**Kick-off: hovering underwater robot and its seven sensor nodes**

We are a start-up in underwater monitoring. Two research groups are waiting for first sets. They want nodes that watch the bottom of pools and sheltered water, and a hovering robot that finds a node, reads its data and carries it elsewhere. We plan three sets a year, each one robot and seven nodes.

**Robot**
- Works to 5 m, IP68; holds any heading; moves at 0.8 m/s.
- Lifts 7 kg, weighed under water. Its grip holds 200 N without power and lets go of a hanging node on command, even on a tired battery.
- Picks up a node when it arrives 35 mm off centre.
- Finds a node from 1.5 m and reads its data from 6 m without contact.
- Without power it floats up by itself in fresh water, even with a node.
- Supply 22.2 V, to suit our chargers; 600 W continuous drive power, for at least 10 minutes.
- At most 14 kg and 550 x 500 x 650 mm, for one person and our transport case. People will lift it by whatever sticks out: any one outboard unit must bear 120 N.
- Switched on, stopped and charged without opening it.

**Nodes**
- Take pictures, measure pressure and temperature, and run for a month on ordinary C cells.
- At most 2.5 kg and 200 x 140 x 120 mm, without the fitting for pick-up.
- Land upright and stay put in still water.
- One node at a time is equipped for pick-up; users must be able to change which.
- Four of the seven also exchange signals by sound over 20 m.

**Cost**
Aim for 15,000 euros a set in parts and outside work, including any tooling written off in the first year. Choice of processes and suppliers is open. Users will service the sets themselves with hand tools.

---

**What the brief asks in numbers**

Seven kilograms under water is 69 N of lift. At 5 m the water presses with 0.05 MPa, which is little. The hard cases are therefore sealing, the 200 N grip, and the 120 N lift by one outboard unit in air. Three sets a year means 3 hulls, 12 thrusters and 21 nodes.

**Decisions**

1. **An upright cylinder with the load on its axis.** A lying hull would carry the node under one end. A 69 N load only 100 mm off centre asks for 6.9 N m of trim all the time. Upright, the node hangs on the centre line between two lifting thrusters.

2. **A clear acrylic tube, 153 outside and 140 inside.** Between the seals its wall is at least 5 mm: 0.05 x 76.5 / 5 = 0.8 MPa. Strength doesn't call for metal, and users can see water or a loose plug inside. Both ends are bored to 143, since cast tube varies.

3. **Four fixed thrusters.** Two swivelling ones would save two propellers but add tilting drives and their turning seals. Two upright thrusters stand at 150 from the axis and two level ones at 182. The level pair, run against each other, yaws with up to 2 x 35 x 0.182 = 12.7 N m. Its 110 ducts make the robot 474 wide.

4. **Propeller and motor.** The 94 propeller should give 35 N at 2,200 rpm.
   - Ideal power is 35^1.5 / √(2 x 1000 x 0.00694) = 56 W; the shaft gets 0.4 N m x 230 rad/s = 92 W.
   - A 150 W gearmotor is rated at that torque and peaks at 0.9 N m at the driver's 15 A. The Oldham coupling bears 1.7 N m.
   - At the peak the 2 mm drive pin sees 0.9 / 0.006 = 150 N at each side of the shaft, 48 MPa.
   - Two 626 bearings take thrust both ways, and two lip seals close the shaft.
   - An aluminium sleeve with heat paste leads the motor's heat to the wet can.

5. **Thrusters on M10 studs and worm clamps.** If the robot is lifted at a level thruster's clamp, the arm sees 120 N x 80 mm at the nut's outer face. On a core of 8.16 that is 180 MPa, under the 210 of the softest stainless studding, class 50. M8 would see 360 and could bend. Clamps need no holes in the tube and fit with a screwdriver. To keep the saddle from tipping, the band must press it on with 120 x 104.5 / 18 = 700 N.

6. **A cone and a rod for docking.** A gripper would need several sealed axes and exact steering. A 90 degree cone with a 90 mouth catches the 8.6 rod tip up to 45 - 4.3 = 40.7 mm off centre. Four photodiodes in the cone steer toward green lamps on the rod, and a fifth sees the tip arrive.

7. **A latch with no moving seal.** A servo would need a shaft seal. Here a flooded stainless plate with a keyhole slides 6 mm. A magnet on it clings to a steel core behind a 1.5 mm dry wall and keeps the keyhole's 7.8 end in the rod's groove.
   - A coil pulse repels the magnet with 10 N when shut and 5 N when open.
   - The core ends 5 mm behind the coil's face, to limit the cling that the coil has to beat.
   - The plate slides on PTFE. At a friction of 0.1 on the PTFE and, say, 0.4 between the steel rod and the plate, 5 N frees a load of 10 N.

8. **Floating up.** A brass ring of 0.39 kg round the latch, and steel discs on the tie rods, leave about 5 N of lift in fresh water. A node with its rod weighs 3.6 N there, so 1.4 N remains.

9. **Power.** A 6.4 Ah pack of six cells holds 142 Wh. Each thruster has its own driver and 15 A fuse. Magnets outside the hull work the main switch and the stop switch; a socket in the top cap charges the pack. The latch and the electronics have a 5 A fuse of their own, so they outlive the drives' fuse.

10. **Top cap held by a nylon cord.** It is the service door, and screws would wear threads in plastic. A 2 mm cord lies half in the cap and half in the tube. At the relief valve's 0.3 bar the cap pushes with 480 N, which shears the cord at about 0.6 MPa. A dowel clocks the cap, and with it the compass.

11. **Node cases printed in nylon.** Moulds for box and lid at, say, 15,000 euros would cost 5,000 a set in the first year, a third of the aim. Sintered PA12 gives ribs, bosses and ports without tools. The seal faces are milled and the cases painted tight. A lip on the lid props the box's rim. Three C cells lie flat over a steel weight, which keeps the node low and upright. An M10 x 1 insert in every lid takes a plug or the docking rod.

**How the pieces are made**

- Turned: hull tube (sawn from acrylic tube, also milled), both caps (ABS, also milled), motor cans, carriers, mounts and sleeves (aluminium), tail plugs (acetal), shafts and docking rod (stainless).
- Milled or routed: latch housing and lid, partitions (ABS), saddles (aluminium).
- Laser-cut: latch plate, foot band (then rolled), trim discs, node weights, windows, foam.
- Sintered in PA12: ducts, noses, driver tray, controller housing, node cases and latches. Walls are kept thick enough to handle, and bearing or sealing faces are machined.
- Bought: gearmotors, propellers, couplings, bearings, seals, clamps, battery, drivers, sensors, connectors.

**Wires and hoses**

Motor wires run in clear 8 x 12 hoses. They are potted in the hull's barbs, so a cut hose or a flooded thruster leaves the hull dry. Each tail holds 140 mm of spare wire with bullet plugs. Slide back the nose, cut the clip, slide back the hose, unscrew the tail, and the thruster unplugs.

**Order of assembly**

1. Pot the sensors in the bottom cap; build the latch and its board on it.
2. Screw in the tie rods; stack weight, partitions, power panel, battery and drivers.
3. Fit the potted barbs in the empty tube, lower it over the stack, and fit foot band and screws.
4. Band on the saddles, clamp the thrusters, plug the motors, close tails and hoses.
5. Plug the battery, press in the top cap with the controller under it, push in the cord.
6. Build the nodes; test under vacuum, then trim in water.

**Check against the brief**

- 5 m, IP68: to be tested, node by node and at every shaft.
- Any heading: the level pair gives up to 12.7 N m of yaw; control to be tested.
- 0.8 m/s: to be tested. The hull's drag is about ½ x 1000 x 0.64 x 1.1 x 0.083 = 29 N, of 70 N available.
- 7 kg lift: 70 N of thrust plus 5 N of buoyancy against 69 N. The thrust is to be tested. It falls with the voltage, and at about 21.2 V the 6 N to spare are gone. Whether the pack stays above that under load has to be worked out; if not, the drives need a faster gear.
- 200 N grip: the rod's groove sees 6.6 MPa and the slide washer 0.8 MPa. The node's snap catches aren't proven for it, so the whole path is to be tested before anything heavier than a node hangs on a lid.
- Letting go: a tired battery should still push with 2.9 N, enough for about 6 N against the node's 3.6; to be tested. Loads over 10 N, or 6 N on a tired battery, must be set down first.
- 35 mm off centre: to be tested. The cone takes the tip up to 40.7 off, but a node of 3.6 N with its tip 229 above the floor can tip at under 1 N of side force, so the robot has to slide over gently. If the node still tips, it needs a wider foot.
- Finding from 1.5 m, data from 6 m, sound over 20 m: to be tested. We expect 2 m and 8 m for the first two.
- Floating up: to be tested. On paper 1.4 N remains, which is thin, so every robot is trimmed in water.
- 600 W at 22.2 V: the four 150 W motors take 4 x 7 A x 22.2 V = 622 W; whether they stay cool enough is to be tested. Ten minutes: met with a new pack, 0.8 x 142 Wh / 622 W = 11 minutes with a fifth of the charge left; an aged pack may fall short. It must be replaced once it holds less than 622 W x 1/6 h / 0.8 = 130 Wh.
- 14 kg: met; 11 kg is the budget, and about 12.4 is expected with cables and trim.
- Size: met, 474 x 410 x 551 against 550 x 500 x 650.
- 120 N lift: missed. There is no margin, since 12.4 kg weighs 122 N. The arm holds when the can is gripped at its clamp. The band's 700 N is open, and so is a grip at the duct, which also twists the arm against its lock nuts. A robot that drops can break a foot, so before release it must get stronger arms, and neither these nor the saddles, which only friction keeps from swivelling on tube and can, may turn. Arms, band, saddles, clamps and tube must pass a test at twice the robot's weight, gripped at the clamp and at the duct, for which the band must press with 2 x 700 = 1,400 N. In that test 2 x 122 N x 80 mm would put 366 MPa on the M10 core, against 210, and a pull at a level duct's mouth, 155 from the arm, would twist it with 2 x 122 x 0.155 = 38 N m. Still to be worked out are an arm that bears both, and a hold for it and its two saddles that neither relies on friction nor weakens the acrylic tube. The model doesn't have these changes yet: it still shows the M10 studs, and saddles that only friction keeps from turning.
- On, stop and charge without opening: met, by the two magnet switches and the socket in the top cap.
- Node size: met, 179 x 121 x 107 against 200 x 140 x 120. Node mass: met, under 2 kg of the 2.5 allowed.
- One month: 2% waking at 0.4 A is 8 mA, or 5.8 Ah. That is within a C cell's usual 7 Ah, but those count down to 0.8 V a cell, 2.4 V for three, and the boards run on 3.3 V. Their regulators must therefore be able to step up; to be tested.
- Upright and staying put: a node presses down with only 2.6 N, so a current could shift it; to be tested.
- Changing the pick-up node: met. Every lid has the same thread and every camera board a socket for the rod's lamps; to plug them, the lid is opened and that board's four screws are taken out.
- Pictures, pressure and temperature: met, every lid has a camera and a sensor for both.
- Service with hand tools: to be tested. The hoses' ear clips can be used only once, so spares go with each set.
- 15,000 euros: not costed; parts and outside work for a set must still be priced. Printed cases, stock tube, worm clamps and bought propellers serve it.

Two habits come with the design. The cone has no air vent, so the robot goes in on its side or upside down. The aluminium has no anode, so it is rinsed after each dive. That doesn't protect it under water, where it touches stainless steel: for salt water it also needs zinc anodes, which the model doesn't have yet.

design.py (build123d, millimetres) builds the pieces and their assembly, and ends with product, the parts list, where each made piece names the folder of its shop programs. Its other words: bodies: what moves as one, the first standing still; joins: how the copies of a body hold; joints: a tree, each at 0 in the pose drawn; holds_by: the pair that keeps a setting, or hand, or load; loose: taken away before the rest moves; stops: copies that meet at the end of a range; cables: drawn only; order: each copy with the way it comes from, and how far; show: about six seconds of the product at work; yearly: how many are made in a year; spec: the ratings, loads, sizes and flows of such a product; drives: what moves each axis; tools: tool points with their payload; balances: it walks, flies, swims or balances. Part 1 of 4:

FILE: design.py
"""Hovering underwater robot with a docking cone, and the seven sensor nodes that it serves."""

from functools import cache
from math import acos, atan2, cos, degrees, hypot, pi, radians, sin, tan

from build123d import *


ALUMINIUM, STAINLESS, BRASS = "aluminium 6061-T6", "stainless steel 316", "brass C360"

# Metric threads: pitch, tap drill, clearance hole; screw heads: across, high, key
PITCH = {3: 0.5, 4: 0.7, 5: 0.8, 8: 1.25, 10: 1.0, 12: 1.0}
TAP_DRILL = {3: 2.5, 4: 3.3, 5: 4.2, 8: 6.8, 10: 9.0, 12: 11.0}
CLEAR = {3: 3.4, 4: 4.5, 5: 5.5, 10: 10.4}
CAP_HEAD = {3: (5.5, 3, 2.5), 4: (7, 4, 3)}
LEAD = 0.5  # lead-in chamfer

# Hull tube
HULL_D, HULL_BORE, HULL_FOOT, HULL_TOP = 153, 140, 3, 531
LAND_D, LAND_L = 143, 33  # bored seal lands, with stock for a cast tube that is 2 mm off in its bore
MOUTH_D, MOUTH_L = 145.6, 3.5  # 20 degree lead-in, wider than the free O-ring
FOOT_RELIEF = 8  # the mouth runs on past the foot screws' holes, so that the O-ring passes them untouched
TOP_RELIEF = 5.5  # and past the locking cord's groove
LOCK_D, LOCK_Z, LOCK_GROOVE = 2, 3.5, (143.2, 147.7, 2.2)  # a nylon cord under the rim lies half in the cap and half in the tube: its groove's two roots and width
LOCK_NOTCH, KEY_NOTCH, NOTCH_H = (24, 16, 2), (0, 3.2, 1.55), 5  # in the back of the tube's end, for the cord's tail and the cap's key: x, wide, corner radius
NOTCH_DEPTH = 12
KEY_D, KEY_L, KEY_OUT, KEY_AT = 3, 10, 3, (0, 75.5)  # a dowel clocks the cap, and with it compass and gyro, to the thrusters
KEY_SEAT = KEY_D - 0.05
PORT_D, PORT_FACE_D, PORT_FACE_R = 10, 18, 75.8  # an M10 x 1 barb passes a plain hole in a spot face
LEVEL_PORT_Z, UPRIGHT_PORT_Z = 312, 370
PORTS = [(270, UPRIGHT_PORT_Z), (90, UPRIGHT_PORT_Z), (180, LEVEL_PORT_Z), (0, LEVEL_PORT_Z)]  # bearing, height

# Caps
PLUG_D = LAND_D - 0.3
CAP_CORD, CAP_GROOVE_D, CAP_GROOVE_W = 5, 135, 6.6  # ISO 3601 piston groove, 20% squeeze
TOP_D, TOP_RIM, TOP_PLUG_L, TOP_SEAL = 168, 14, 28, 12
TOP_POCKET_D, TOP_POCKET_L = 124, 22
TOP_Z = HULL_TOP + TOP_RIM
POCKET_Z = HULL_TOP - TOP_PLUG_L + TOP_POCKET_L
SOCKET_AT, DEPTH_SENSOR_AT = (43, -28), (-28, -36)
VENT_AT = (-30, 36)
FLUSH_D, FLUSH_L, VENT_L, PLUG_L = 16.5, 2, 16, 12  # seat of a flat-headed plug; thread of the vent and of a node's plug
TRANSDUCER_D, TRANSDUCER_L, TRANSDUCER_SEAT, LEAD_HOLE = 16, 12, 16.2, 5
BASE_D, BASE_H, BASE_SEAL_Z, BASE_FLOOR, BASE_ROOM_D = 152.6, 34, 19, 20, 120
STEP_D = MOUTH_D - 0.3  # each cap's step backs the tube under the foot screws and the locking cord
BASE_LIP_D, BASE_LIP_H = 131, 3  # centres the trim weight
CONE_MOUTH, CONE_WALL, THROAT_D = 90, 8.5, 10.6  # 90 degree cone; its wall is measured level
NECK_D, NECK_Z, NECK_CORD, NECK_RING, NECK_GROOVE_D, NECK_SEALS = 22, 54, 1.5, 19.5, 19.7, (46.5, 50.5)
SMALL_GROOVE_W = 2
DIODE_D, DIODE_L, DIODE_HOLE, DIODE_R, DIODE_TILT = 5, 4, 5.1, 16, 30  # flat-topped 5 mm plastic package
DIODE_FLANGE, DIODE_SEAT = (5.8, 1), 6.2  # its flange lies in a counterbore on the dry side
LINK_DIODE, LINK_BORE = (4.6, 4.3, 2), 7  # BPW34, cemented to the back of a window
DIODE_BEARINGS = (45, 135, 225, 315)
SUNK = 1  # depth of a lens under any face that the rod or the floor rubs
EMITTER_D, EMITTER_L, EMITTER_HOLE, EMITTER_AT = 8, 10, 8.1, (0, -56)
LEAK_AT, LINK_AT, HYDROPHONE_AT = (-50, 0), (-52, 20), (0, 56)
FOOT_T, FOOT_Z, FOOT_H, FOOT_GAP, FOOT_SEAM = 1.5, 1, 12, 2, -25
FOOT_SCREW_Z, FOOT_SCREW_L, FOOT_SCREW_DEPTH = 8, 16, 11.5
FOOT_BEARINGS = [FOOT_SEAM + 45 + 90 * k for k in range(4)]

# Latch
LATCH_X, LATCH_W, LATCH_R, LATCH_Z, LATCH_TOP = (-24, 57), 52, 8, 43, 77
LATCH_EAR_Y, LATCH_EAR_W, LATCH_EAR_T, LATCH_SCREW_L, LATCH_SCREW_DEPTH = 43, 14, 8, 40, 10.2
LATCH_EARS, NECK_BORE, NECK_LEAD = [(0, -LATCH_EAR_Y), (0, LATCH_EAR_Y)], NECK_D + 0.1, 0.7
SLIDE_D, SLIDE_T, SLIDE_PROUD = NECK_D - 0.2, 4, 0.2  # a PTFE washer on the neck carries the plate, clear of the pocket's floor
PLATE_X, PLATE_W, PLATE_T, STROKE, KEY_SMALL, KEY_LARGE = (-9, 37.5), 26, 2, 6, 7.8, 11
PLATE_Z = NECK_Z + SLIDE_T
POCKET_X, POCKET_W, POCKET_R, POCKET_FLOOR = (PLATE_X[0] - STROKE, PLATE_X[1]), PLATE_W + 0.6, 3.5, PLATE_Z - SLIDE_PROUD
WELL_X, WELL_Z = (13, PLATE_X[1]), 46
MAGNET, MAGNET_X = (15, 18, 20), 28
MAGNET_WALL, SHOULDER = 1.2, (24, 2)  # a cradle round the magnet hangs in the plate's window by its shoulders: wide, thick
MAGNET_CRADLE = [size + 2 * MAGNET_WALL for size in MAGNET[1:]]
COIL_D, COIL_L, COIL_WALL = 28, 22, 1.5
COIL_X, COIL_Z, COIL_BORE = PLATE_X[1] + COIL_WALL, PLATE_Z + PLATE_T / 2, COIL_D + 0.1
BOBBIN_BORE, CORE_BACK, CORE_HEAD = 8, 5, 2  # the core ends short of the coil's face, so that a tired battery still beats the magnet's cling
CORE_D, CORE_END = BOBBIN_BORE - 0.1, COIL_L + CORE_HEAD
LATCH_CORD, LATCH_GROOVE, LATCH_LAND = 2, (2.7, 1.5), 3.2  # face seal, 25% squeeze: groove wide and deep; its middle from the pocket
LATCH_LID_T, LATCH_BORE_Z, LATCH_LID_SCREW_L, LATCH_LID_SCREW_DEPTH = 12, 79, 20, 9
LATCH_LID_TOP = LATCH_TOP + LATCH_LID_T
KEEPER_X, KEEPER_W, KEEPER_Z = (-14.7, 13.5), PLATE_W, PLATE_Z + PLATE_T + 0.6
PILLAR_D = 10
LATCH_SCREWS = [(x, y) for x in (-16, 15, 46) for y in (-21.5, 21.5)]
STANDOFF_L, STANDOFF_DEPTH, STANDOFFS = 8, 7, [(x, y) for x in (-9, 40) for y in (-14, 14)]

# Rack
WEIGHT_D, WEIGHT_BORE, WEIGHT_L = 134, 132, 110  # with the trim discs it leaves 5 N of lift in fresh water: with no power the robot floats up, even with a node of 3.6 N in its latch
PARTITION_D, PARTITION_T = 137, 12
LOWER_Z, UPPER_Z = BASE_H + WEIGHT_L, 282
TIE_RODS, TIE_ROD_Z, TIE_ROD_L = [(x, y) for x in (-40, 40) for y in (-33, 33)], 9, 350
TIE_ROD_DEPTH = BASE_FLOOR - TIE_ROD_Z + 1.5
TRIM_D, TRIM_T, TRIMS = 28, 4, 1  # 19 g each; every tie rod takes up to seven, for sea water and to set the robot upright
SPACER_D, SPACER_BORE = 8, 6
SPACER_L = UPPER_Z - LOWER_Z - PARTITION_T
BATTERY, BATTERY_R, BATTERY_SEAT = (100, 46, 158), 5, 3
BATTERY_Z = LOWER_Z + PARTITION_T - BATTERY_SEAT
BATTERY_ROOM, LINER_H = 3, 6  # foam all round the pack takes its tolerance and swelling
REAR_WAY, FRONT_WAY = (0, 45, 52, 22), (20, -48, 20, 14)  # cable windows in the lower partition: x, y, long, wide
LEFT_HOLE, RIGHT_HOLE, REAR_HOLE, FEED_HOLE, RETURN_HOLE = (-36, -46.5, 14), (36, -46.5, 14), (-33, 49, 14), (12, -57, 8), (-12, -57, 8)  # and in the upper one: x, y, across
PANEL_W, PANEL_T, PANEL_Y, PANEL_SEAT = 64, 6, -31.5, 3
PANEL_FRONT = PANEL_Y - PANEL_T / 2
UNIT_T, UNIT_SCREW_L = 19, 25
RELAY, METER, CONVERTER = (6, 240, 48, 32), (-12, 204, 30, 30), (19, 202, 26, 34)  # on the panel: x, z, wide, high
UNIT_EDGE = 5
BLOCK_AT, BLOCK, BLOCK_PITCH, BLOCK_ROWS = (0, -51.5), (52, 22, 16), 9, 17  # on the upper partition; its terminals, and its two poles, apart
BLADE_FUSE, FUSE_BLADE, BLADE_GAP = (3.8, 10.9, 8.8), (0.8, 2.8, 7.5), 8.1  # ISO 8820-3 mini blade fuse, one for each driver
CONTACT_GRIP = 0.04
BRANCHES = [(k - 1.5) * BLOCK_PITCH for k in range(4)]
FUSE_AT, FUSE = (0, 44), (48, 18, 16)  # opposite, where a hand reaches from the hull's mouth
FUSE_HOLES = [(FUSE_AT[0] + x, FUSE_AT[1], across) for x, across in ((11, 7), (-11, 7), (0, 4))]  # its terminals are underneath: in, out, voltage tap
POWER_AT, POWER_FLANGE, POWER_BODY, POWER_NOSE, POWER_PINS = (0, 59.5), (38, 12, 3), (21, 10, 18), (18.6, 7.6, 9), 11  # XT90 panel socket behind it, for the battery's plug
LEAD_WAY = (15, 4, 13, 26)  # window in pad and tray that the battery's plug passes: x, y, long, wide
TRAY_NOTCH = (0, 43, 54, 20)  # clears the main fuse
DECK_EDGE = 3.5
REED_D, REED_L, REED_HOLE, REED_WAY_R, MAIN_REED_BEARING = 4, 10, 4.1, 55, 50  # the main switch lies in the upper partition's rim
STOP_REED_AT = (-56, -30)  # the stop switch stands upright in it, away from the drives' feed and return, whose field would work it
TRAY, TRAY_R, TRAY_Z = (106, 80, 4), 8, 313
PAD_T = 3  # foam on the battery
DRIVER, DRIVER_SEAT = (10, 26, 45), 8
DRIVERS = [(0, -16), (0, 16), (-30, 0), (30, 0)]
DRIVER_Z = TRAY_Z + TRAY[2]

# Controller housing, hung in the top cap's pocket
BAY_W, BAY_D, BAY_H, BAY_WALL, BAY_TOP_W, BAY_SLOPE, BAY_R = 108, 44, 105, 3, 56, 42, 12
BAY_EARS, BAY_EAR_W, BAY_EAR_T, BAY_SCREW_DEPTH = [(-20, -29), (20, 29)], 12, 5, 12.5
BAY_SCREWS = [(-29, -13), (29, -13), (-45, -98), (45, -98)]  # x, z below the pocket's roof
BAY_SLOT = (0, 15, 80, 18)  # cable way in the floor, open toward the cover: x, y, long, wide
BAY_NOTCH = 33  # the cover is open this high over the sockets, so that the hull's leads are plugged from outside
SQUARE_PLUG, SQUARE_PLUG_AT, SQUARE_PLUG_TURN = 20, (22, -62), 30
ROUND_PLUG_D, ROUND_PLUGS = 12, [(-7, -68), (30, -90)]  # for the depth sensor, and for the battery's charging leads
BAY_BOARD_Y, BAY_BOARD_Z = -2, -68

# Boards: long, wide, screw holes, sockets
BOARD_T, BOARD_HOLE, BOARD_R = 1.6, 3.2, 2
CONTROL_X, ACOUSTIC_X = 15, -35
CONTROL = dict(size=(66, 50), holes=[(x, y) for x in (-29, 29) for y in (-21, 21)],
               sockets=dict(J1=(-19, -20.5), J2=(-19, -14), J3=(-7, -21), J4=(5, -21), J5=(17, -21), J6=(-8.5, -14), J7=(13.5, -14), J8=(-7, 4), J9=(22, 0), J10=(13, 21), J11=(2.5, -14)))
ACOUSTIC = dict(size=(28, 50), holes=[(x, y) for x in (-10, 10) for y in (-21, 21)], sockets=dict(J1=(-1, 14.5), J2=(0, -20)))
OPTICAL_X = 8
OPTICAL = dict(size=(90, 58), holes=[(x - OPTICAL_X, y) for x, y in STANDOFFS],
               sockets=dict(J1=(-14, 24), J2=(18, 24), J3=(-32, 24), J4=(-32, -24), J5=(18, -24), J6=(-40, 0), J7=(40, 0), J8=(-8, -24), J9=(-40, -9), J10=(31, -23), J11=(-40, 9)))
NODE_BOARD_HOLES = [(x, y) for x in (-28, 28) for y in (-30, 30)]
PROCESSOR = dict(size=(66, 70), holes=NODE_BOARD_HOLES, sockets=dict(J1=(12, 25), J2=(-24, 12), J3=(8, -2), J4=(-16, 0)))
CAMERA_BOARD = dict(size=(66, 70), holes=NODE_BOARD_HOLES, sockets=dict(J1=(22, 8), J2=(-5, -10), J3=(-4, 21), J4=(22, 20), J5=(22, -8)))

# Thruster; z runs from the duct's mouth to the nose
UPRIGHT_Y, LEVEL_X, LEVEL_Y, LEVEL_Z = 150, 182, -155, 184
UPRIGHT_ROLL, LEVEL_ROLL, ROTOR_TURN = 22.5, -12, 45
DUCT_D, DUCT_L, DUCT_THROAT, DUCT_LIP_D, DUCT_EDGE, DUCT_CROWN = 110, 56, 97, 106, 1.5, 44
FIN_T, FINS = 4, 4
CAN_D, CAN_BORE, CAN_Z, CAN_L = 55, 49, 90, 184
FLANGE_T = 6
HUB_Z, HUB_SMALL_D, HUB_RIM, HUB_SEAT_Z = CAN_Z - FLANGE_T, 26, 4, 78
CAN_THREAD_D, CAN_THREAD_L, CAN_SEAL_D, CAN_SEAL_L = 52, 9, 50, 26  # M52 x 1
CAN_RELIEF, SPIGOT_L, SPIGOT_D = 2, 24, 49.9
CAN_CORD, CAN_RING, CAN_GROOVE_D, CAN_SEALS = 1.5, 47.5, 47.6, (15.5, 20)
BOLT_CIRCLE, BOLT_DEPTH, NOSE_BOLT_DEPTH = 42, 7.5, 8.5
PILOT_D, PILOT_Z = 24, 66
SEAL_D, SEAL_W, SEALS, SHAFT_WAY = 16, 5, 2, 8  # pressure-type lip seals 6 x 16 x 5, one behind the other with grease between
BEARING_D, BEARING_W, BEARING_RACE, BEARING_SHOULDER, BEARINGS = 19, 6, (10.2, 10.8), 16.5, (83, 101)  # 626
BEARING_SPACER_D = BEARING_D - 0.1
CIRCLIP_D, CIRCLIP_T, CIRCLIP_GROOVE = 20, 1, 1.1  # DIN 472 groove for a 19 bore
CIRCLIP_Z = BEARINGS[1] + BEARING_W
MOUNT_D, MOUNT_BORE, MOUNT_L, MOUNT_PLATE, MOUNT_PILOT = 48, 35, 34, 4, 2
MOUNT_Z = CAN_Z + SPIGOT_L
GEAR_Z = MOUNT_Z + MOUNT_L
GEAR_D, GEAR_L, MOTOR_D, MOTOR_L, GEAR_PILOT, GEAR_CIRCLE, GEAR_SHAFT_L = 36, 30, 35.2, 65, 22, 28, 14
TAG_X, TAG_L, TAG = 11, 4, (0.8, 4.8)
SHAFT_D, SHAFT_Z, SHAFT_TOP, SHAFT_THREAD_L, COLLAR_D, FLAT, FLAT_L = 6, 14, 124, 11, 8.5, 0.5, 9
COUPLING_D, COUPLING_HUB, COUPLING_DEPTH, COUPLING_DISC, TONGUE, SET_SCREW_Z = 19, 8, 7, 7.7, (5, 2.6), 3.8  # Oldham coupling with blind bores
SIGHT_D, SIGHT_Z = 7, 131  # shows the upper tongue going home
DRIVE_PIN_D, DRIVE_PIN_L, DRIVE_PIN_Z = 2, 12, 46
HUB_BORE = DRIVE_PIN_L + 1  # the duct goes on and off over the pin
PROP_D, PROP_PITCH, PROP_Z, PROP_HUB_D, PROP_HUB_L, PROP_NUT_D, PROP_TAPER, BLADES = 94, 75, 22, 16, 26, 10, 4, 4
BLADE_Z, BLADE_EDGE = 15, 1.1
BLADE = [(5, 3.4, 4.2), (14, 9, 3.1), (24, 15.5, 2.3), (34, 21.5, 1.8), (41, 22.5, 1.6), (48, 19, 1.4)]  # radius, half width, height
SLEEVE_D, SLEEVE_BORE, SLEEVE_Z, SLEEVE_L, SLEEVE_SCREW_L = 48.4, 35.3, 195, 40, 6  # leads the motor's heat to the can
TAIL_Z = CAN_Z + CAN_L
TAIL_BOSS_D, TAIL_BOSS_L, TAIL_ROOMS = 20, 17, [(40, 17), (34, 24)]  # the wire room's two steps: across, deep
MOTOR_PLUG_D, MOTOR_PLUG_L, MOTOR_PLUG_SEAT = 3.2, 16, 1  # bullet connectors on the motor's tags; one at a time they pass the tail's barb
SPARE_COIL = [(17, 70, 2), (17, 170, 4), (17, 260, 7), (17, 360, 10), (17, 450, 12), (14, 550, 14), (7, 600, 19)]  # 140 mm of spare wire: radius, bearing, height over the tags
NOSE_D, NOSE_SKIRT, NOSE_SEAT = 56, 3, 5
NOSE_Z = TAIL_Z + FLANGE_T
SCREW_WELL = 6.4

# Hoses
BARB_THREAD_L, BARB_HEX, BARB_HEX_L, BARB_L, BARB_BORE = 13, 14, 5, 18, 6
BARB_NUT_R, BARB_NUT_L, PORT_SADDLE_D = 68, 3, 22  # lock nut inside the hull, in a curved nylon saddle
MOTOR_WIRE, MOTOR_WIRE_PITCH = 2.4, 2.6
WASHER_D, WASHER_T, WASHER_GAP = 16, 2, 1.7
HOSE_D, HOSE_BORE, CLIP_W, CLIP_T, CLIP_AT = 12, 8, 5, 0.6, 9
HOSE_R = PORT_FACE_R + WASHER_GAP + BARB_HEX_L  # where a hose starts at the hull
HOSE_Z = NOSE_Z + TAIL_BOSS_L + WASHER_GAP + BARB_HEX_L  # and at the thruster
HOSE_BEND = 47
LOOP_R, LOOP_SLOPE, LOOP_PULL = 30, 34, (72, 110)  # the level hoses turn back behind the nose, and climb to the hull

# Thruster mounts
UPRIGHT_BAND_Z, BAND_W, BAND_T = 130, 19, 0.7
RUBBER_T = 1
SADDLE_W, SADDLE_H, SADDLE_TOP, SADDLE_SLOT, SADDLE_FLOOR, SADDLE_BREAK = 40, 36, 97, (5, 25), 80.5, 1
CRADLE_W, CRADLE_H, CRADLE_TOP, CRADLE_SLOT, CRADLE_FLOOR, CRADLE_BREAK = 18, 24, 42, (2.4, 17), 29.5, 0.6
CLAMP_W, CLAMP_T, LIFT_WORM, DRIVE_WORM, TAIL_TURN, CLAMP_TAIL = 12.7, 0.6, 105, 200, 130, 30
ARM_D, ARM_DRILL, ARM_R, ARM_NUT = 10, 8.5, 86, (16, 5)  # M10 coarse: the robot may be lifted by one thruster
SHORT_ARM, LONG_ARM = 32, 64

# Sensor node; x along the case, latches toward -y
NODE_L, NODE_W, NODE_H, NODE_R, SEAM_Z, RIM_Z = 170, 100, 90, 17, 70, 58
TUB_FOOT, TUB_HEAD, FEET = (164, 92, 14), (167, 95, 15), 1.5  # long, wide, corner radius
ROOM_FOOT, ROOM_HEAD, ROOM_Z = (153, 81, 9), (155, 84, 10), 4.5
LIP_T, LIP_H, LIP_PLAY, LIP_LEAD = 3, 5, 0.25, 1  # the lid's lip props the box's rim against 10 m of water
RIBS, END_RIBS, RIB_W = (-66, -21, 21, 66), (-28, 28), 6
LID_EDGE, LID_ROOF = 12, 84
CORD_D, CORD_GROOVE, CORD_LINE = 3, (3.9, 2.15), (163.5, 93.5, 13.75)  # gasket
HINGE_Y, HASP_Z, KNUCKLE_R, KNUCKLE_L, PIN_D, PIN_L, PIN_PLAY = 54, 76, 3.6, 38, 4, 50, 0.25
PIN_SEAT = PIN_D - 0.05  # reamed tight for the pins
KNUCKLE_X = (RIBS[2] + RIBS[3]) / 2
CATCH_Y, CATCH_Z, CATCH_H, CATCH_L = (53.5, 55.5), 56.5, 5, 32  # its milled lip lies under the latch's pin and beyond it, so that the gasket can't turn the hook open
BEAD, BEAD_RAMP, HOOK_REACH, HOOK_LEAD = 0.85, 1.8, 6, 0.5  # the hook's bead snaps up behind the lip: the latch's back springs 0.75, under about 50 N of a thumb
HASP_BACK, HASP_T, HASP_BORE = 2, 2.2, PIN_D + 0.06  # the springy back, from the pin and thick; its reamed eye
TAB_R, TAB_OUT, TAB_DROP = 5, 9.6, 7.5  # the latch's thumb tab: its corners, and its tip from the pin and under the hook
EYE_X, EYE_Z, EYE_D = 89.5, 68, 4.5
WINDOW_T, WINDOW_SEAT = 3, 0.2
CAMERA_AT, CAMERA_WINDOW, LAMP_AT, EYE_AT, SMALL_WINDOW = (45, -10), 28, (44, 21), (-48, -2), 18
PRESSURE_AT, PRESSURE_D, PRESSURE_L, SOUND_AT = (18, 20), 9, 8, (-24, 0)
CAMERA_D, CAMERA_L, BOSS_Z = 16, 18, 76
STUB_D, STUB_THREAD, INSERT_D, INSERT_L = 10, 10, 13, 9.5  # M10 x 1 bush for the plug or the docking rod
SEAT, SEAT_AXIS = (22, 30, 5), 9  # potted foot of the transducers
NODE_WEIGHT, HOLDER, HOLDER_FLOOR, HOLDER_SCREW_X = (140, 78, 10), (86, 60, 22), 1.5, 13.6  # the node presses on the bottom with 2.6 N, 3.6 with its rod
CELL_D, CELL_L, CELL_PITCH = 26.2, 50, 27.2  # IEC R14
FRAME_X, FRAME_Z, FRAME_TOP, FRAME_WALL, FRAME_POST, FRAME_SCREW_L = 40, 51, 73, 3, 9, 32
ROD_D, ROD_L, ROD_BORE, ROD_STUB = 10, 153, 4, 14  # long with its collar's stub
ROD_TIP, ROD_TAPER = 8.6, 1  # too wide and too blunt to wedge in the shut keyhole
ROD_GROOVE_D, ROD_GROOVE_W, ROD_GROOVE_AT = 7.4, 4, 18
BEACON_D, BEACON_RIM, BEACON_NECK, BEACON_L, BEACON_SOCKET = 25, 12, 16, 22, 6
BEACON_CORD = 2.5  # squeezed 20% in the plug's seat when the collar stops on the lid
LAMP_D, LAMP_L, LAMP_HOLE = 3.8, 5, 4  # 3 mm LED over its flange
HASP_OPEN = 40
NODES = [(-239, -350, 27), (-207, -129, 28), (-385, -15, 27), (400, -7, 30), (314, 173, 31), (190, 294, 32), (410, -284, 66)]  # x, y, turn; the last stands open
SOUND_NODES, OPEN = 4, 6


UP = (Align.CENTER, Align.CENTER, Align.MIN)
DOWN = (Align.CENTER, Align.CENTER, Align.MAX)


def half_section(points):
    """A turned piece's outline from (radius, z) corners."""
    with BuildSketch(Plane.XZ) as sketch:
        Polygon(*points, align=None)
    return sketch.sketch


def rounded(size, z=0, at=(0, 0)):
    """A level rectangle: size is long, wide, corner radius."""
    with BuildSketch(Plane.XY.offset(z)) as sketch:
        with Locations(at):
            RectangleRounded(*size)
    return sketch.sketch


def spanning(x, width, radius, z=0):
    return rounded((x[1] - x[0], width, radius), z, (sum(x) / 2, 0))


def radial(bearing, radius, z):
    """A place on a cylinder, with its own z pointing outward."""
    return Rot(0, 0, bearing) * Pos(radius, 0, z) * Rot(0, 90, 0)


def circle(diameter, first=0, count=4):
    return [(diameter / 2 * cos(radians(first + 360 * k / count)), diameter / 2 * sin(radians(first + 360 * k / count))) for k in range(count)]


def bore(diameter, depth):
    Cylinder(diameter / 2, depth, align=DOWN, mode=Mode.SUBTRACT)


def tapped(d, depth):
    """A blind thread, drilled three pitches deeper."""
    bore(d, depth)
    bore(TAP_DRILL[d], depth + 3 * PITCH[d])


def groove(outer, root, middle, width):
    return half_section([(root / 2, middle - width / 2), (outer / 2 + 1, middle - width / 2), (outer / 2 + 1, middle + width / 2), (root / 2, middle + width / 2)])


# ---- Hull

def tube_end(relief):
    """The bore from an end inward."""
    return [(MOUTH_D / 2, 0), (MOUTH_D / 2, relief), (LAND_D / 2, relief + MOUTH_L), (LAND_D / 2, LAND_L), (HULL_BORE / 2, LAND_L + (LAND_D - HULL_BORE) / 2)]


def notch_outline(x, wide, radius):
    """A notch in the tube's top end, seen from the back."""
    with BuildSketch(Plane.XZ.offset(-HULL_D / 2)) as outline:
        with Locations((x, HULL_TOP)):
            RectangleRounded(wide, 2 * NOTCH_H, radius)
    return outline.sketch


def make_hull_tube():
    with BuildPart() as tube:
        inside = [(r, HULL_FOOT + z) for r, z in tube_end(FOOT_RELIEF)] + [(r, HULL_TOP - z) for r, z in tube_end(TOP_RELIEF)[::-1]]
        revolve(half_section(inside + [(HULL_D / 2, HULL_TOP), (HULL_D / 2, HULL_FOOT)]), Axis.Z)
        with Locations(*[radial(bearing, HULL_D / 2, z) for bearing, z in PORTS]):
            bore(PORT_FACE_D, HULL_D / 2 - PORT_FACE_R)
            bore(CLEAR[PORT_D], 10)
        with Locations((0, 0, HULL_TOP - LOCK_Z)):
            Cylinder(LOCK_GROOVE[1] / 2, LOCK_GROOVE[2], mode=Mode.SUBTRACT)
        for notch in (LOCK_NOTCH, KEY_NOTCH):
            extrude(notch_outline(*notch), NOTCH_DEPTH, mode=Mode.SUBTRACT)
        with Locations(*[radial(bearing, HULL_D / 2, FOOT_SCREW_Z) for bearing in FOOT_BEARINGS]):
            bore(CLEAR[3], 10)
    return tube.part


TOP_CAP = [(PLUG_D / 2 - 1, -TOP_PLUG_L), (PLUG_D / 2, 2 - TOP_PLUG_L), (PLUG_D / 2, -TOP_RELIEF - 2), (STEP_D / 2, -TOP_RELIEF), (STEP_D / 2, 0),
           (TOP_D / 2 - 1, 0), (TOP_D / 2, 1), (TOP_D / 2, TOP_RIM - 1), (TOP_D / 2 - 1, TOP_RIM)]


def make_top_cap():
    roof = TOP_POCKET_L - TOP_PLUG_L
    with BuildPart() as cap:
        revolve(half_section([(0, roof), (TOP_POCKET_D / 2, roof), (TOP_POCKET_D / 2, -TOP_PLUG_L), *TOP_CAP, (0, TOP_RIM)]), Axis.Z)
        revolve(groove(PLUG_D, CAP_GROOVE_D, -TOP_SEAL, CAP_GROOVE_W), Axis.Z, mode=Mode.SUBTRACT)
        revolve(groove(STEP_D, LOCK_GROOVE[0], -LOCK_Z, LOCK_GROOVE[2]), Axis.Z, mode=Mode.SUBTRACT)
        with Locations(Pos(*KEY_AT) * Rot(180, 0, 0)):
            bore(KEY_SEAT, KEY_L - KEY_OUT)
        for at, d in ((SOCKET_AT, 12), (DEPTH_SENSOR_AT, 10), (VENT_AT, 8)):
            with Locations((*at, TOP_RIM)):
                bore(d, TOP_RIM - roof)
        with Locations((*VENT_AT, TOP_RIM)):
            bore(FLUSH_D, FLUSH_L)
        with Locations(*[Pos(*at, roof) * Rot(180, 0, 0) for at in BAY_EARS]):
            tapped(4, BAY_SCREW_DEPTH)
    return cap.part


LOCK_R, LOCK_SWEEP, LOCK_BEND, LOCK_TAIL = sum(LOCK_GROOVE[:2]) / 4, 345, (8, 60), 14  # the tail bends out of the notch: radius, angle


def make_locking_cord():
    """It is pushed in at the notch, and pulled out by its tail."""
    leaves = degrees(acos((LOCK_NOTCH[0] + LOCK_NOTCH[1] / 2) / LOCK_R))
    with BuildLine() as route:
        ring = CenterArc((0, 0), LOCK_R, leaves - LOCK_SWEEP, LOCK_SWEEP)
        bend = JernArc(ring @ 1, ring % 1, LOCK_BEND[0], -LOCK_BEND[1])
        Line(bend @ 1, bend @ 1 + bend % 1 * LOCK_TAIL)
    with BuildPart() as cord:
        with BuildSketch(Plane(ring @ 0, z_dir=ring % 0)):
            Circle(LOCK_D / 2)
        sweep(path=route.wire())
    return cord.part


def make_port_saddle():
    """Its back fits the hull's bore and spreads the barb's pull; its pocket holds the nut, so that the barb is tightened from outside. z = 0 is the hull's axis."""
    with BuildPart() as saddle:
        with Locations((0, 0, BARB_NUT_R - BARB_NUT_L)):
            Cylinder(PORT_SADDLE_D / 2, HULL_BORE / 2, align=UP)
        Cylinder(HULL_BORE / 2, 2 * PORT_SADDLE_D, rotation=(0, 90, 0), mode=Mode.INTERSECT)
        extrude(hexagon(BARB_HEX + 0.4), BARB_NUT_R, mode=Mode.SUBTRACT)
        Hole(CLEAR[PORT_D] / 2, HULL_D)
    return saddle.part


CONE_TOP = (CONE_MOUTH - THROAT_D) / 2
CONE_BACK = CONE_MOUTH / 2 + CONE_WALL  # radius plus height on the cone's dry side
BASE_SIDE = [(BASE_D / 2 - LEAD, 0), (BASE_D / 2, LEAD), (BASE_D / 2, HULL_FOOT), (STEP_D / 2, HULL_FOOT), (STEP_D / 2, HULL_FOOT + FOOT_RELIEF - LEAD),
             (PLUG_D / 2, HULL_FOOT + FOOT_RELIEF + 1), (PLUG_D / 2, BASE_H - 2), (PLUG_D / 2 - 1, BASE_H),
             (BASE_LIP_D / 2, BASE_H), (BASE_LIP_D / 2, BASE_H + BASE_LIP_H - LEAD), (BASE_LIP_D / 2 - LEAD, BASE_H + BASE_LIP_H)]
NECK = [(NECK_D / 2, CONE_BACK - NECK_D / 2), (NECK_D / 2, NECK_Z - 1), (NECK_D / 2 - LEAD, NECK_Z)]

BASE_WINDOW_SEAT = SMALL_WINDOW + 2 * WINDOW_SEAT
EMITTER_Z = SUNK + WINDOW_T + LEAD  # its lens stands in air behind a flat window, since a wet lens doesn't focus
BASE_SEATS = [(EMITTER_AT, EMITTER_HOLE, EMITTER_Z + EMITTER_L - SUNK, LEAD_HOLE), (HYDROPHONE_AT, TRANSDUCER_SEAT, TRANSDUCER_L, LEAD_HOLE),
              (LINK_AT, BASE_WINDOW_SEAT, WINDOW_T, LINK_BORE)]  # in the wet face: place, across, deep, hole behind it


def diode_place(bearing):
    """Where a guidance photodiode meets the cone's wet face; its own z points into the hull."""
    return Rot(0, 0, bearing) * Pos(DIODE_R, 0, CONE_MOUTH / 2 - DIODE_R) * Rot(0, DIODE_TILT, 0)


def make_bottom_cap():
    with BuildPart() as cap:
        room = [(BASE_ROOM_D / 2, BASE_H + BASE_LIP_H), (BASE_ROOM_D / 2, BASE_FLOOR), (CONE_BACK - BASE_FLOOR, BASE_FLOOR)]
        revolve(half_section([(THROAT_D / 2, CONE_TOP), (CONE_MOUTH / 2, 0), *BASE_SIDE, *room, *NECK, (THROAT_D / 2, NECK_Z)]), Axis.Z)
        revolve(groove(PLUG_D, CAP_GROOVE_D, BASE_SEAL_Z, CAP_GROOVE_W), Axis.Z, mode=Mode.SUBTRACT)
        for z in NECK_SEALS:
            revolve(groove(NECK_D, NECK_GROOVE_D, z, SMALL_GROOVE_W), Axis.Z, mode=Mode.SUBTRACT)
        with Locations(*[diode_place(bearing) for bearing in DIODE_BEARINGS]):
            Hole(DIODE_HOLE / 2, 9)
            with Locations((0, 0, SUNK + DIODE_L)):
                Cylinder(DIODE_SEAT / 2, DIODE_L, align=UP, mode=Mode.SUBTRACT)
        with Locations(*[(*at, BASE_FLOOR) for at in TIE_RODS]):
            tapped(5, TIE_ROD_DEPTH)
        with Locations(*[(*at, BASE_FLOOR) for at in LATCH_EARS]):
            tapped(4, LATCH_SCREW_DEPTH)
        with Locations(*[radial(bearing, STEP_D / 2, FOOT_SCREW_Z) for bearing in FOOT_BEARINGS]):
            tapped(3, FOOT_SCREW_DEPTH)
        for at, seat, deep, hole in BASE_SEATS:
            with Locations(Pos(*at) * Rot(180, 0, 0)):
                bore(seat, deep + SUNK)
                bore(hole, BASE_FLOOR)
        with Locations(Pos(*EMITTER_AT) * Rot(180, 0, 0)):
            bore(BASE_WINDOW_SEAT, WINDOW_T + SUNK)
    return cap.part


FOOT_SWEEP = 360 - round(degrees(FOOT_GAP / (HULL_D / 2)), 1)


def make_foot_band():
    """It starts at +x, beside its open seam; it springs over the tube, and its screws draw it tight."""
    inner, outer = HULL_D / 2, HULL_D / 2 + FOOT_T
    with BuildPart() as band:
        revolve(half_section([(inner, 0), (outer, 0), (outer, FOOT_H), (inner, FOOT_H)]), Axis.Z, FOOT_SWEEP)
        with Locations(*[radial(bearing - FOOT_SEAM, outer, FOOT_SCREW_Z - FOOT_Z) for bearing in FOOT_BEARINGS]):
            bore(CLEAR[3], 2 * FOOT_T)
    return band.part


# ---- Latch


def latch_outline(z=0):
    return spanning(LATCH_X, LATCH_W, LATCH_R, z)


def round_pocket(by, z=0):
    """A line that runs round the plate's pocket at a distance."""
    return spanning((POCKET_X[0] - by, POCKET_X[1] + by), POCKET_W + 2 * by, POCKET_R + by, z)


def latch_groove():
    with BuildSketch(Plane.XY.offset(LATCH_TOP)) as ring:
        add(round_pocket(LATCH_LAND + LATCH_GROOVE[0] / 2))
        add(round_pocket(LATCH_LAND - LATCH_GROOVE[0] / 2), mode=Mode.SUBTRACT)
    return ring.sketch


def latch_foot():
    with BuildSketch(Plane.XY.offset(LATCH_Z)) as foot:
        add(latch_outline())
        SlotCenterToCenter(2 * LATCH_EAR_Y, LATCH_EAR_W, rotation=90)
        fillet([v for v in foot.vertices() if abs(abs(v.X) - LATCH_EAR_W / 2) < 0.01 and abs(abs(v.Y) - LATCH_W / 2) < 0.01], 5.5)
    return foot.sketch


def make_latch_housing():
    with BuildPart() as housing:
        extrude(latch_outline(LATCH_Z), LATCH_TOP - LATCH_Z)
        extrude(latch_foot(), LATCH_EAR_T)
        extrude(spanning(POCKET_X, POCKET_W, POCKET_R, LATCH_TOP), POCKET_FLOOR - LATCH_TOP, mode=Mode.SUBTRACT)
        extrude(latch_groove(), -LATCH_GROOVE[1], mode=Mode.SUBTRACT)
        extrude(spanning(WELL_X, POCKET_W, POCKET_R, LATCH_TOP), WELL_Z - LATCH_TOP, mode=Mode.SUBTRACT)
        revolve(half_section([(0, LATCH_Z), (NECK_BORE / 2 + NECK_LEAD, LATCH_Z), (NECK_BORE / 2, LATCH_Z + NECK_LEAD), (NECK_BORE / 2, LATCH_TOP), (0, LATCH_TOP)]), Axis.Z, mode=Mode.SUBTRACT)
        with Locations(radial(0, LATCH_X[1], COIL_Z)):
            bore(COIL_BORE, LATCH_X[1] - COIL_X)
        with Locations(*[(*at, LATCH_TOP) for at in LATCH_SCREWS]):
            tapped(3, LATCH_LID_SCREW_DEPTH)
        with Locations(*[(*at, LATCH_Z + LATCH_EAR_T) for at in LATCH_EARS]):
            bore(CLEAR[4], LATCH_EAR_T)
    return housing.part


def make_latch_lid():
    """Its keeper holds the plate down and guides the rod's tip to the fifth photodiode."""
    with BuildPart() as lid:
        extrude(latch_outline(LATCH_TOP), LATCH_LID_T)
        extrude(spanning(KEEPER_X, KEEPER_W, POCKET_R, KEEPER_Z), LATCH_TOP - KEEPER_Z)
        with Locations((0, 0, LATCH_BORE_Z)):
            bore(THROAT_D, LATCH_BORE_Z - KEEPER_Z)
        with Locations((0, 0, LATCH_LID_TOP)):
            bore(DIODE_HOLE, LATCH_LID_T)
            bore(DIODE_SEAT, LATCH_LID_TOP - LATCH_BORE_Z - SUNK - DIODE_L)
        with Locations(*[(*at, LATCH_LID_TOP) for at in LATCH_SCREWS]):
            bore(CLEAR[3], LATCH_LID_T)
        with Locations(*[(*at, LATCH_LID_TOP) for at in STANDOFFS]):
            tapped(3, STANDOFF_DEPTH)
    return lid.part


def make_latch_plate():
    with BuildPart() as plate:
        extrude(spanning(PLATE_X, PLATE_W, POCKET_R + LEAD), PLATE_T)
        with BuildSketch():
            SlotCenterPoint((STROKE / 2, 0), (STROKE, 0), KEY_SMALL)  # the rod's neck passes from the wide end to the narrow
            with Locations((STROKE, 0)):
                Circle(KEY_LARGE / 2)
            with Locations((MAGNET_X, 0)):
                Rectangle(MAGNET[0] + 0.2, MAGNET_CRADLE[0] + 0.2)
        extrude(amount=PLATE_T, mode=Mode.SUBTRACT)
    return plate.part


def make_magnet_cradle():
    """The magnet slides in along x, and the ends of the plate's window then shut it in; z = 0 is the plate's middle."""
    with BuildPart() as cradle:
        Box(MAGNET[0], *MAGNET_CRADLE)
        chamfer(cradle.edges().filter_by(Axis.X), LEAD)
        with Locations((0, 0, PLATE_T / 2)):
            Box(MAGNET[0], *SHOULDER, align=UP)
        Box(MAGNET[0], MAGNET[1] + 0.2, MAGNET[2] + 0.2, mode=Mode.SUBTRACT)
    return cradle.part


CORE = [(CORE_D / 2 - LEAD, CORE_BACK), (CORE_D / 2, CORE_BACK + LEAD), (CORE_D / 2, COIL_L), (COIL_D / 2, COIL_L), (COIL_D / 2, CORE_END)]


def make_latch_core():
    """Its head stops on the coil's back and gathers the flux; z = 0 is the coil's face."""
    with BuildPart() as core:
        revolve(half_section([(0, CORE_BACK), *CORE, (0, CORE_END)]), Axis.Z)
    return core.part


def make_tube(outer, inner, length):
    with BuildPart() as tube:
        Cylinder(outer / 2, length, align=UP)
        Hole(inner / 2)
    return tube.part


def make_slide_washer():
    return make_tube(SLIDE_D, KEY_LARGE, SLIDE_T)


def make_latch_pillar():
    return make_tube(PILLAR_D, CLEAR[4], LATCH_Z - BASE_FLOOR)


# ---- Rack


def make_trim_weight():
    return make_tube(WEIGHT_D, WEIGHT_BORE, WEIGHT_L)


def make_trim_disc():
    return make_tube(TRIM_D, CLEAR[5], TRIM_T)


def make_rack_spacer():
    return make_tube(SPACER_D, SPACER_BORE, SPACER_L)


def way(window, z=0, radius=6):
    return rounded((*window[2:], radius), z, window[:2])


def battery_outline(z=0, room=BATTERY_ROOM):
    return rounded((BATTERY[0] + 2 * room, BATTERY[1] + 2 * room, BATTERY_R + room), z)


def panel_slot(z=0):
    with BuildSketch(Plane.XY.offset(z)) as slot:
        with Locations((0, PANEL_Y)):
            SlotCenterToCenter(PANEL_W, PANEL_T + 0.8)
    return slot.sketch


def make_lower_partition():
    with BuildPart() as partition:
        Cylinder(PARTITION_D / 2, PARTITION_T, align=UP)
        extrude(battery_outline(PARTITION_T), -BATTERY_SEAT, mode=Mode.SUBTRACT)
        extrude(panel_slot(PARTITION_T), -PANEL_SEAT, mode=Mode.SUBTRACT)
        for window in (REAR_WAY, FRONT_WAY):
            extrude(way(window), PARTITION_T, mode=Mode.SUBTRACT)
        with Locations(*TIE_RODS):
            Hole(CLEAR[5] / 2)
    return partition.part


def deck_screws(size, at=(0, 0)):
    return [(at[0] + s * (size[0] / 2 - DECK_EDGE), at[1]) for s in (-1, 1)]


DECK_SCREWS, POWER_SCREWS = deck_screws(BLOCK, BLOCK_AT) + deck_screws(FUSE, FUSE_AT), deck_screws(POWER_FLANGE, POWER_AT)
MAIN_REED = radial(MAIN_REED_BEARING, PARTITION_D / 2, PARTITION_T / 2)
REED_WAY = circle(2 * REED_WAY_R, MAIN_REED_BEARING)[0]
CABLE_HOLES = [LEFT_HOLE, RIGHT_HOLE, REAR_HOLE, FEED_HOLE, RETURN_HOLE, *FUSE_HOLES, (*REED_WAY, LEAD_HOLE)]


def socket_window():
    return rounded((POWER_BODY[0] + 0.4, POWER_BODY[1] + 0.4, 2.2), 0, POWER_AT)


def make_upper_partition():
    with BuildPart() as partition:
        Cylinder(PARTITION_D / 2, PARTITION_T, align=UP)
        extrude(battery_outline(), PARTITION_T, mode=Mode.SUBTRACT)
        extrude(panel_slot(), PANEL_SEAT, mode=Mode.SUBTRACT)
        extrude(socket_window(), PARTITION_T, mode=Mode.SUBTRACT)
        for x, y, across in CABLE_HOLES:
            with Locations((x, y)):
                Hole(across / 2)
        with Locations(*TIE_RODS):
            Hole(CLEAR[5] / 2)
        with Locations(*DECK_SCREWS, *POWER_SCREWS):
            Hole(3 / 2)
        with Locations(STOP_REED_AT):
            Hole(REED_HOLE / 2)
        with Locations(MAIN_REED):
            bore(REED_HOLE, PARTITION_D / 2 - REED_WAY_R)
    return partition.part


PANEL_H = SPACER_L + 2 * PANEL_SEAT - 0.4
PANEL_Z = LOWER_Z + PARTITION_T - PANEL_SEAT


def unit_screws(unit):
    x, z, wide, high = unit
    return [(x + s * (wide / 2 - UNIT_EDGE), z + s * (high / 2 - UNIT_EDGE)) for s in (-1, 1)]


PANEL_SCREWS = [at for unit in (RELAY, METER, CONVERTER) for at in unit_screws(unit)]


def make_power_panel():
    with BuildPart() as panel:
        with Locations((0, PANEL_H / 2)):
            Box(PANEL_W, PANEL_H, PANEL_T, align=UP)
        with Locations(*[(x, z - PANEL_Z) for x, z in PANEL_SCREWS]):
            Hole(3 / 2)
    return panel.part

def make_driver_tray():
    """It caps the battery, stands on the upper partition, and carries the four drivers."""
    legs = TRAY_Z - UPPER_Z - PARTITION_T
    with BuildPart() as tray:
        extrude(rounded((*TRAY[:2], TRAY_R)), TRAY[2])
        for window in (LEAD_WAY, TRAY_NOTCH):
            extrude(way(window, radius=3), TRAY[2], mode=Mode.SUBTRACT)
        with Locations(*TIE_RODS):
            Cylinder(5, legs, align=DOWN)
            Hole(CLEAR[5] / 2 + 0.1)
        for at in DRIVERS:
            extrude(rounded((DRIVER[0] + 4, DRIVER[1] + 4, 4), TRAY[2], at), DRIVER_SEAT)
            extrude(rounded((DRIVER[0] + 0.4, DRIVER[1] + 0.4, 2), TRAY[2], at), DRIVER_SEAT, mode=Mode.SUBTRACT)
    return tray.part


def make_battery_pad():
    with BuildPart() as pad:
        extrude(battery_outline(room=-3), PAD_T)
        extrude(way(LEAD_WAY, radius=3), PAD_T, mode=Mode.SUBTRACT)
    return pad.part


def make_battery_liner():
    with BuildPart() as liner:
        extrude(battery_outline(), LINER_H)
        extrude(battery_outline(room=-0.2), LINER_H, mode=Mode.SUBTRACT)
    return liner.part


def bay_outline(y, inset=0):
    """The controller housing seen from the front; z = 0 is its top."""
    with BuildSketch(Plane.XZ.offset(-y)) as sketch:
        Polygon((-BAY_W / 2, -BAY_H), (BAY_W / 2, -BAY_H), (BAY_W / 2, -BAY_SLOPE), (BAY_TOP_W / 2, 0), (-BAY_TOP_W / 2, 0), (-BAY_W / 2, -BAY_SLOPE), align=None)
        fillet(sketch.vertices(), BAY_R)
        if inset:
            offset(amount=-inset)
    return sketch.sketch


def facing(x, y, z, side=1):
    """A place whose own z points along +y, or along -y."""
    return Pos(x, y, z) * Rot(-90 * side, 0, 0)


BAY_BACK = BAY_D / 2 - BAY_WALL
BAY_BOARDS = [facing(x, BAY_BOARD_Y, BAY_BOARD_Z) * Rot(0, 0, 180) for x in (CONTROL_X, ACOUSTIC_X)]
BAY_BOARD_SCREWS = [place * Pos(*hole) for place, board in zip(BAY_BOARDS, (CONTROL, ACOUSTIC)) for hole in board["holes"]]
SQUARE_PLUG_PLACE = facing(SQUARE_PLUG_AT[0], -BAY_D / 2, SQUARE_PLUG_AT[1], -1) * Rot(0, 0, SQUARE_PLUG_TURN)
ROUND_PLUG_PLACES = [facing(x, -BAY_D / 2, z, -1) for x, z in ROUND_PLUGS]


def make_controller_housing():
    with BuildPart() as housing:
        extrude(bay_outline(-BAY_D / 2), BAY_D - BAY_WALL, (0, 1, 0))
        extrude(bay_outline(-BAY_BACK, BAY_WALL), BAY_D, (0, 1, 0), mode=Mode.SUBTRACT)
        with Locations(*[facing(x, BAY_BACK, z) for x, z in BAY_SCREWS]):
            Cylinder(3.5, 2 * BAY_BACK, align=DOWN)
            bore(2.3, 12)
        with Locations(*BAY_BOARD_SCREWS):
            Cylinder(3.5, BAY_BOARD_Y + BAY_BACK, align=DOWN)
            bore(2.3, BAY_BOARD_Y + BAY_BACK)
        with BuildSketch():
            with Locations(*[(x, y / 2) for x, y in BAY_EARS]):
                SlotCenterToCenter(abs(BAY_EARS[0][1]), BAY_EAR_W, rotation=90)
        extrude(amount=-BAY_EAR_T)
        with Locations(*BAY_EARS):
            bore(CLEAR[4], BAY_EAR_T)
        extrude(way(BAY_SLOT, -BAY_H), BAY_WALL, mode=Mode.SUBTRACT)
        with Locations(SQUARE_PLUG_PLACE):
            Box(SQUARE_PLUG - 3.6, SQUARE_PLUG - 3.6, BAY_WALL, align=DOWN, mode=Mode.SUBTRACT)
        with Locations(*ROUND_PLUG_PLACES):
            bore(ROUND_PLUG_D + 0.4, BAY_WALL)
    return housing.part


def make_controller_cover():
    with BuildPart() as cover:
        extrude(bay_outline(BAY_BACK), BAY_WALL, (0, 1, 0))
        with Locations((BAY_EARS[1][0], BAY_D / 2)):
            Box(BAY_EAR_W + 1, 2 * BAY_WALL, BAY_EAR_T + LEAD, align=DOWN, mode=Mode.SUBTRACT)
        with BuildSketch(Plane(facing(BAY_SLOT[0], BAY_BACK, -BAY_H))):
            RectangleRounded(BAY_SLOT[2], 2 * BAY_NOTCH, 6)
        extrude(amount=BAY_WALL, mode=Mode.SUBTRACT)
        with Locations(*[facing(x, BAY_D / 2, z) for x, z in BAY_SCREWS]):
            bore(CLEAR[3], BAY_WALL)
    return cover.part


def make_board(board):
    with BuildPart() as laminate:
        extrude(rounded((*board["size"], BOARD_R)), BOARD_T)
        with Locations(*board["holes"]):
            Hole(BOARD_HOLE / 2)
    return laminate.part


def make_controller_board():
    return make_board(CONTROL)


def make_acoustic_board():
    return make_board(ACOUSTIC)


def make_optical_board():
    return make_board(OPTICAL)


def make_processor_board():
    return make_board(PROCESSOR)


def make_camera_board():
    return make_board(CAMERA_BOARD)


# ---- Thruster

CAN_END = [(CAN_THREAD_D / 2, 0), (CAN_THREAD_D / 2, CAN_THREAD_L), (CAN_THREAD_D / 2 + 0.1, CAN_THREAD_L), (CAN_THREAD_D / 2 + 0.1, CAN_THREAD_L + CAN_RELIEF),
           (CAN_SEAL_D / 2 + 0.45, CAN_THREAD_L + CAN_RELIEF), (CAN_SEAL_D / 2, CAN_THREAD_L + CAN_RELIEF + 1.5), (CAN_SEAL_D / 2, CAN_SEAL_L), (CAN_BORE / 2, CAN_SEAL_L + LEAD)]
SPIGOT = [(CAN_D / 2 - LEAD, -FLANGE_T), (CAN_D / 2, LEAD - FLANGE_T), (CAN_D / 2, 0), (CAN_THREAD_D / 2 - 0.8, 0), (CAN_THREAD_D / 2 - 0.8, CAN_RELIEF), (CAN_THREAD_D / 2, CAN_RELIEF),
          (CAN_THREAD_D / 2, CAN_THREAD_L - 1.5), (SPIGOT_D / 2, CAN_THREAD_L - 0.5), (SPIGOT_D / 2, SPIGOT_L - 1), (SPIGOT_D / 2 - LEAD, SPIGOT_L)]  # from the can's end inward


def make_motor_can():
    with BuildPart() as can:
        inside = [(r, CAN_Z + z) for r, z in CAN_END] + [(r, TAIL_Z - z) for r, z in CAN_END[::-1]]
        revolve(half_section(inside + [(CAN_D / 2, TAIL_Z), (CAN_D / 2, CAN_Z)]), Axis.Z)
    return can.part


CARRIER_PILOT = [(PILOT_D / 2 - LEAD, PILOT_Z), (PILOT_D / 2, PILOT_Z + LEAD), (PILOT_D / 2, HUB_Z)]
CARRIER_TOP = [(MOUNT_BORE / 2 - 0.025, MOUNT_Z), (MOUNT_BORE / 2 - 0.025, MOUNT_Z + MOUNT_PILOT - LEAD), (MOUNT_BORE / 2 - 0.025 - LEAD, MOUNT_Z + MOUNT_PILOT)]
BEARING_BORE = [(BEARING_D / 2 + LEAD, MOUNT_Z + MOUNT_PILOT), (BEARING_D / 2, MOUNT_Z + MOUNT_PILOT - LEAD), (BEARING_D / 2, BEARINGS[0]), (BEARING_SHOULDER / 2, BEARINGS[0]), (BEARING_SHOULDER / 2, BEARINGS[0] - 1)]
SEAL_BORE = [(SEAL_D / 2 + LEAD, PILOT_Z), (SEAL_D / 2, PILOT_Z + 1), (SEAL_D / 2, PILOT_Z + SEALS * SEAL_W + 1)]


def make_bearing_carrier():
    with BuildPart() as carrier:
        shaft_way = [(SHAFT_WAY / 2, BEARING_BORE[-1][1]), (SHAFT_WAY / 2, SEAL_BORE[-1][1])]
        revolve(half_section([*CARRIER_PILOT, *[(r, CAN_Z + z) for r, z in SPIGOT], *CARRIER_TOP, *BEARING_BORE, *shaft_way, *SEAL_BORE[::-1]]), Axis.Z)
        for z in CAN_SEALS:
            revolve(groove(SPIGOT_D, CAN_GROOVE_D, CAN_Z + z, SMALL_GROOVE_W), Axis.Z, mode=Mode.SUBTRACT)
        with Locations((0, 0, CIRCLIP_Z + CIRCLIP_GROOVE)):
            bore(CIRCLIP_D, CIRCLIP_GROOVE)
        with Locations(*[(*at, MOUNT_Z) for at in circle(BOLT_CIRCLE)]):
            tapped(3, BOLT_DEPTH)
        with Locations(*[Pos(*at, HUB_Z) * Rot(180, 0, 0) for at in circle(BOLT_CIRCLE, 45)]):
            tapped(3, BOLT_DEPTH)
    return carrier.part


def make_bearing_spacer():
    return make_tube(BEARING_SPACER_D, BEARING_SHOULDER, BEARINGS[1] - BEARINGS[0] - BEARING_W)


TAIL_TOP = NOSE_Z + TAIL_BOSS_L
TAIL_BOSS = [(TAIL_BOSS_D / 2 - LEAD, TAIL_TOP), (TAIL_BOSS_D / 2, TAIL_TOP - LEAD), (TAIL_BOSS_D / 2, NOSE_Z)]
TAIL_ROOM = [(d / 2, TAIL_Z - SPIGOT_L + z) for (d, deep), start in zip(TAIL_ROOMS, (0, TAIL_ROOMS[0][1])) for z in (start, deep)]


def make_tail_plug():
    with BuildPart() as plug:
        revolve(half_section([(0, TAIL_TOP), *TAIL_BOSS, *[(r, TAIL_Z - z) for r, z in SPIGOT], *TAIL_ROOM, (0, TAIL_ROOM[-1][1])]), Axis.Z)
        for z in CAN_SEALS:
            revolve(groove(SPIGOT_D, CAN_GROOVE_D, TAIL_Z - z, SMALL_GROOVE_W), Axis.Z, mode=Mode.SUBTRACT)
        with Locations((0, 0, TAIL_TOP)):
            bore(PORT_D, BARB_THREAD_L + 2)
            Hole(TAP_DRILL[PORT_D] / 2)
        with Locations(*[(*at, NOSE_Z) for at in circle(BOLT_CIRCLE, 45)]):
            tapped(3, NOSE_BOLT_DEPTH)
    return plug.part


MOUNT_ROOM = [(MOUNT_BORE / 2 + LEAD, MOUNT_Z), (MOUNT_BORE / 2, MOUNT_Z + LEAD), (MOUNT_BORE / 2, GEAR_Z - MOUNT_PLATE), (GEAR_PILOT / 2, GEAR_Z - MOUNT_PLATE), (GEAR_PILOT / 2, GEAR_Z)]


def make_motor_mount():
    with BuildPart() as mount:
        revolve(half_section([*MOUNT_ROOM, (MOUNT_D / 2 - LEAD, GEAR_Z), (MOUNT_D / 2, GEAR_Z - LEAD), (MOUNT_D / 2, MOUNT_Z)]), Axis.Z)
        with Locations(*circle(BOLT_CIRCLE), *circle(GEAR_CIRCLE, 45)):
            Hole(CLEAR[3] / 2, GEAR_Z + 1)
        with Locations(radial(ROTOR_TURN, MOUNT_D / 2, SIGHT_Z)):
            bore(SIGHT_D, 10)
    return mount.part


SLEEVE_SCREW = radial(0, SLEEVE_D / 2, SLEEVE_L / 2)


def make_motor_sleeve():
    with BuildPart() as sleeve:
        Cylinder(SLEEVE_D / 2, SLEEVE_L, align=UP)
        Hole(SLEEVE_BORE / 2)
        chamfer(sleeve.edges().filter_by(GeomType.CIRCLE), LEAD)
        with Locations(SLEEVE_SCREW):
            bore(4, SLEEVE_D / 2)
    return sleeve.part


SHAFT_LOWER = [(5 / 2 - LEAD, SHAFT_Z), (5 / 2, SHAFT_Z + LEAD), (5 / 2, SHAFT_Z + SHAFT_THREAD_L), (SHAFT_D / 2, SHAFT_Z + SHAFT_THREAD_L + 1.5), (SHAFT_D / 2, BEARINGS[0] + BEARING_W), (COLLAR_D / 2, BEARINGS[0] + BEARING_W)]
SHAFT_UPPER = [(COLLAR_D / 2, BEARINGS[1]), (SHAFT_D / 2, BEARINGS[1]), (SHAFT_D / 2, SHAFT_TOP - LEAD), (SHAFT_D / 2 - LEAD, SHAFT_TOP)]


def flat_on_shaft(z):
    with Locations((SHAFT_D - FLAT, 0, z)):
        Box(SHAFT_D, SHAFT_D, FLAT_L, align=UP, mode=Mode.SUBTRACT)


def make_propeller_shaft():
    with BuildPart() as shaft:
        revolve(half_section([(0, SHAFT_Z), *SHAFT_LOWER, *SHAFT_UPPER, (0, SHAFT_TOP)]), Axis.Z)
        flat_on_shaft(SHAFT_TOP - FLAT_L)
        with Locations(radial(0, 0, DRIVE_PIN_Z)):
            Hole(DRIVE_PIN_D / 2, SHAFT_D)
    return shaft.part


COUPLING_BORE = SHAFT_D + 0.02


def make_coupling():
    """A hub; z = 0 is the face that its shaft enters."""
    with BuildPart() as hub:
        Cylinder(COUPLING_D / 2, COUPLING_HUB + TONGUE[1], align=UP)
        with Locations(*[(0, s * (COUPLING_D + TONGUE[0]) / 2, COUPLING_HUB) for s in (-1, 1)]):
            Box(COUPLING_D, COUPLING_D, TONGUE[1], align=UP, mode=Mode.SUBTRACT)
        chamfer(hub.edges().filter_by(Axis.X).group_by(Axis.Z)[-1], LEAD)
        with Locations(Rot(180, 0, 0)):
            bore(COUPLING_BORE, COUPLING_DEPTH)
        with Locations(radial(0, COUPLING_D / 2, SET_SCREW_Z)):
            bore(4, COUPLING_D / 2)
    return hub.part
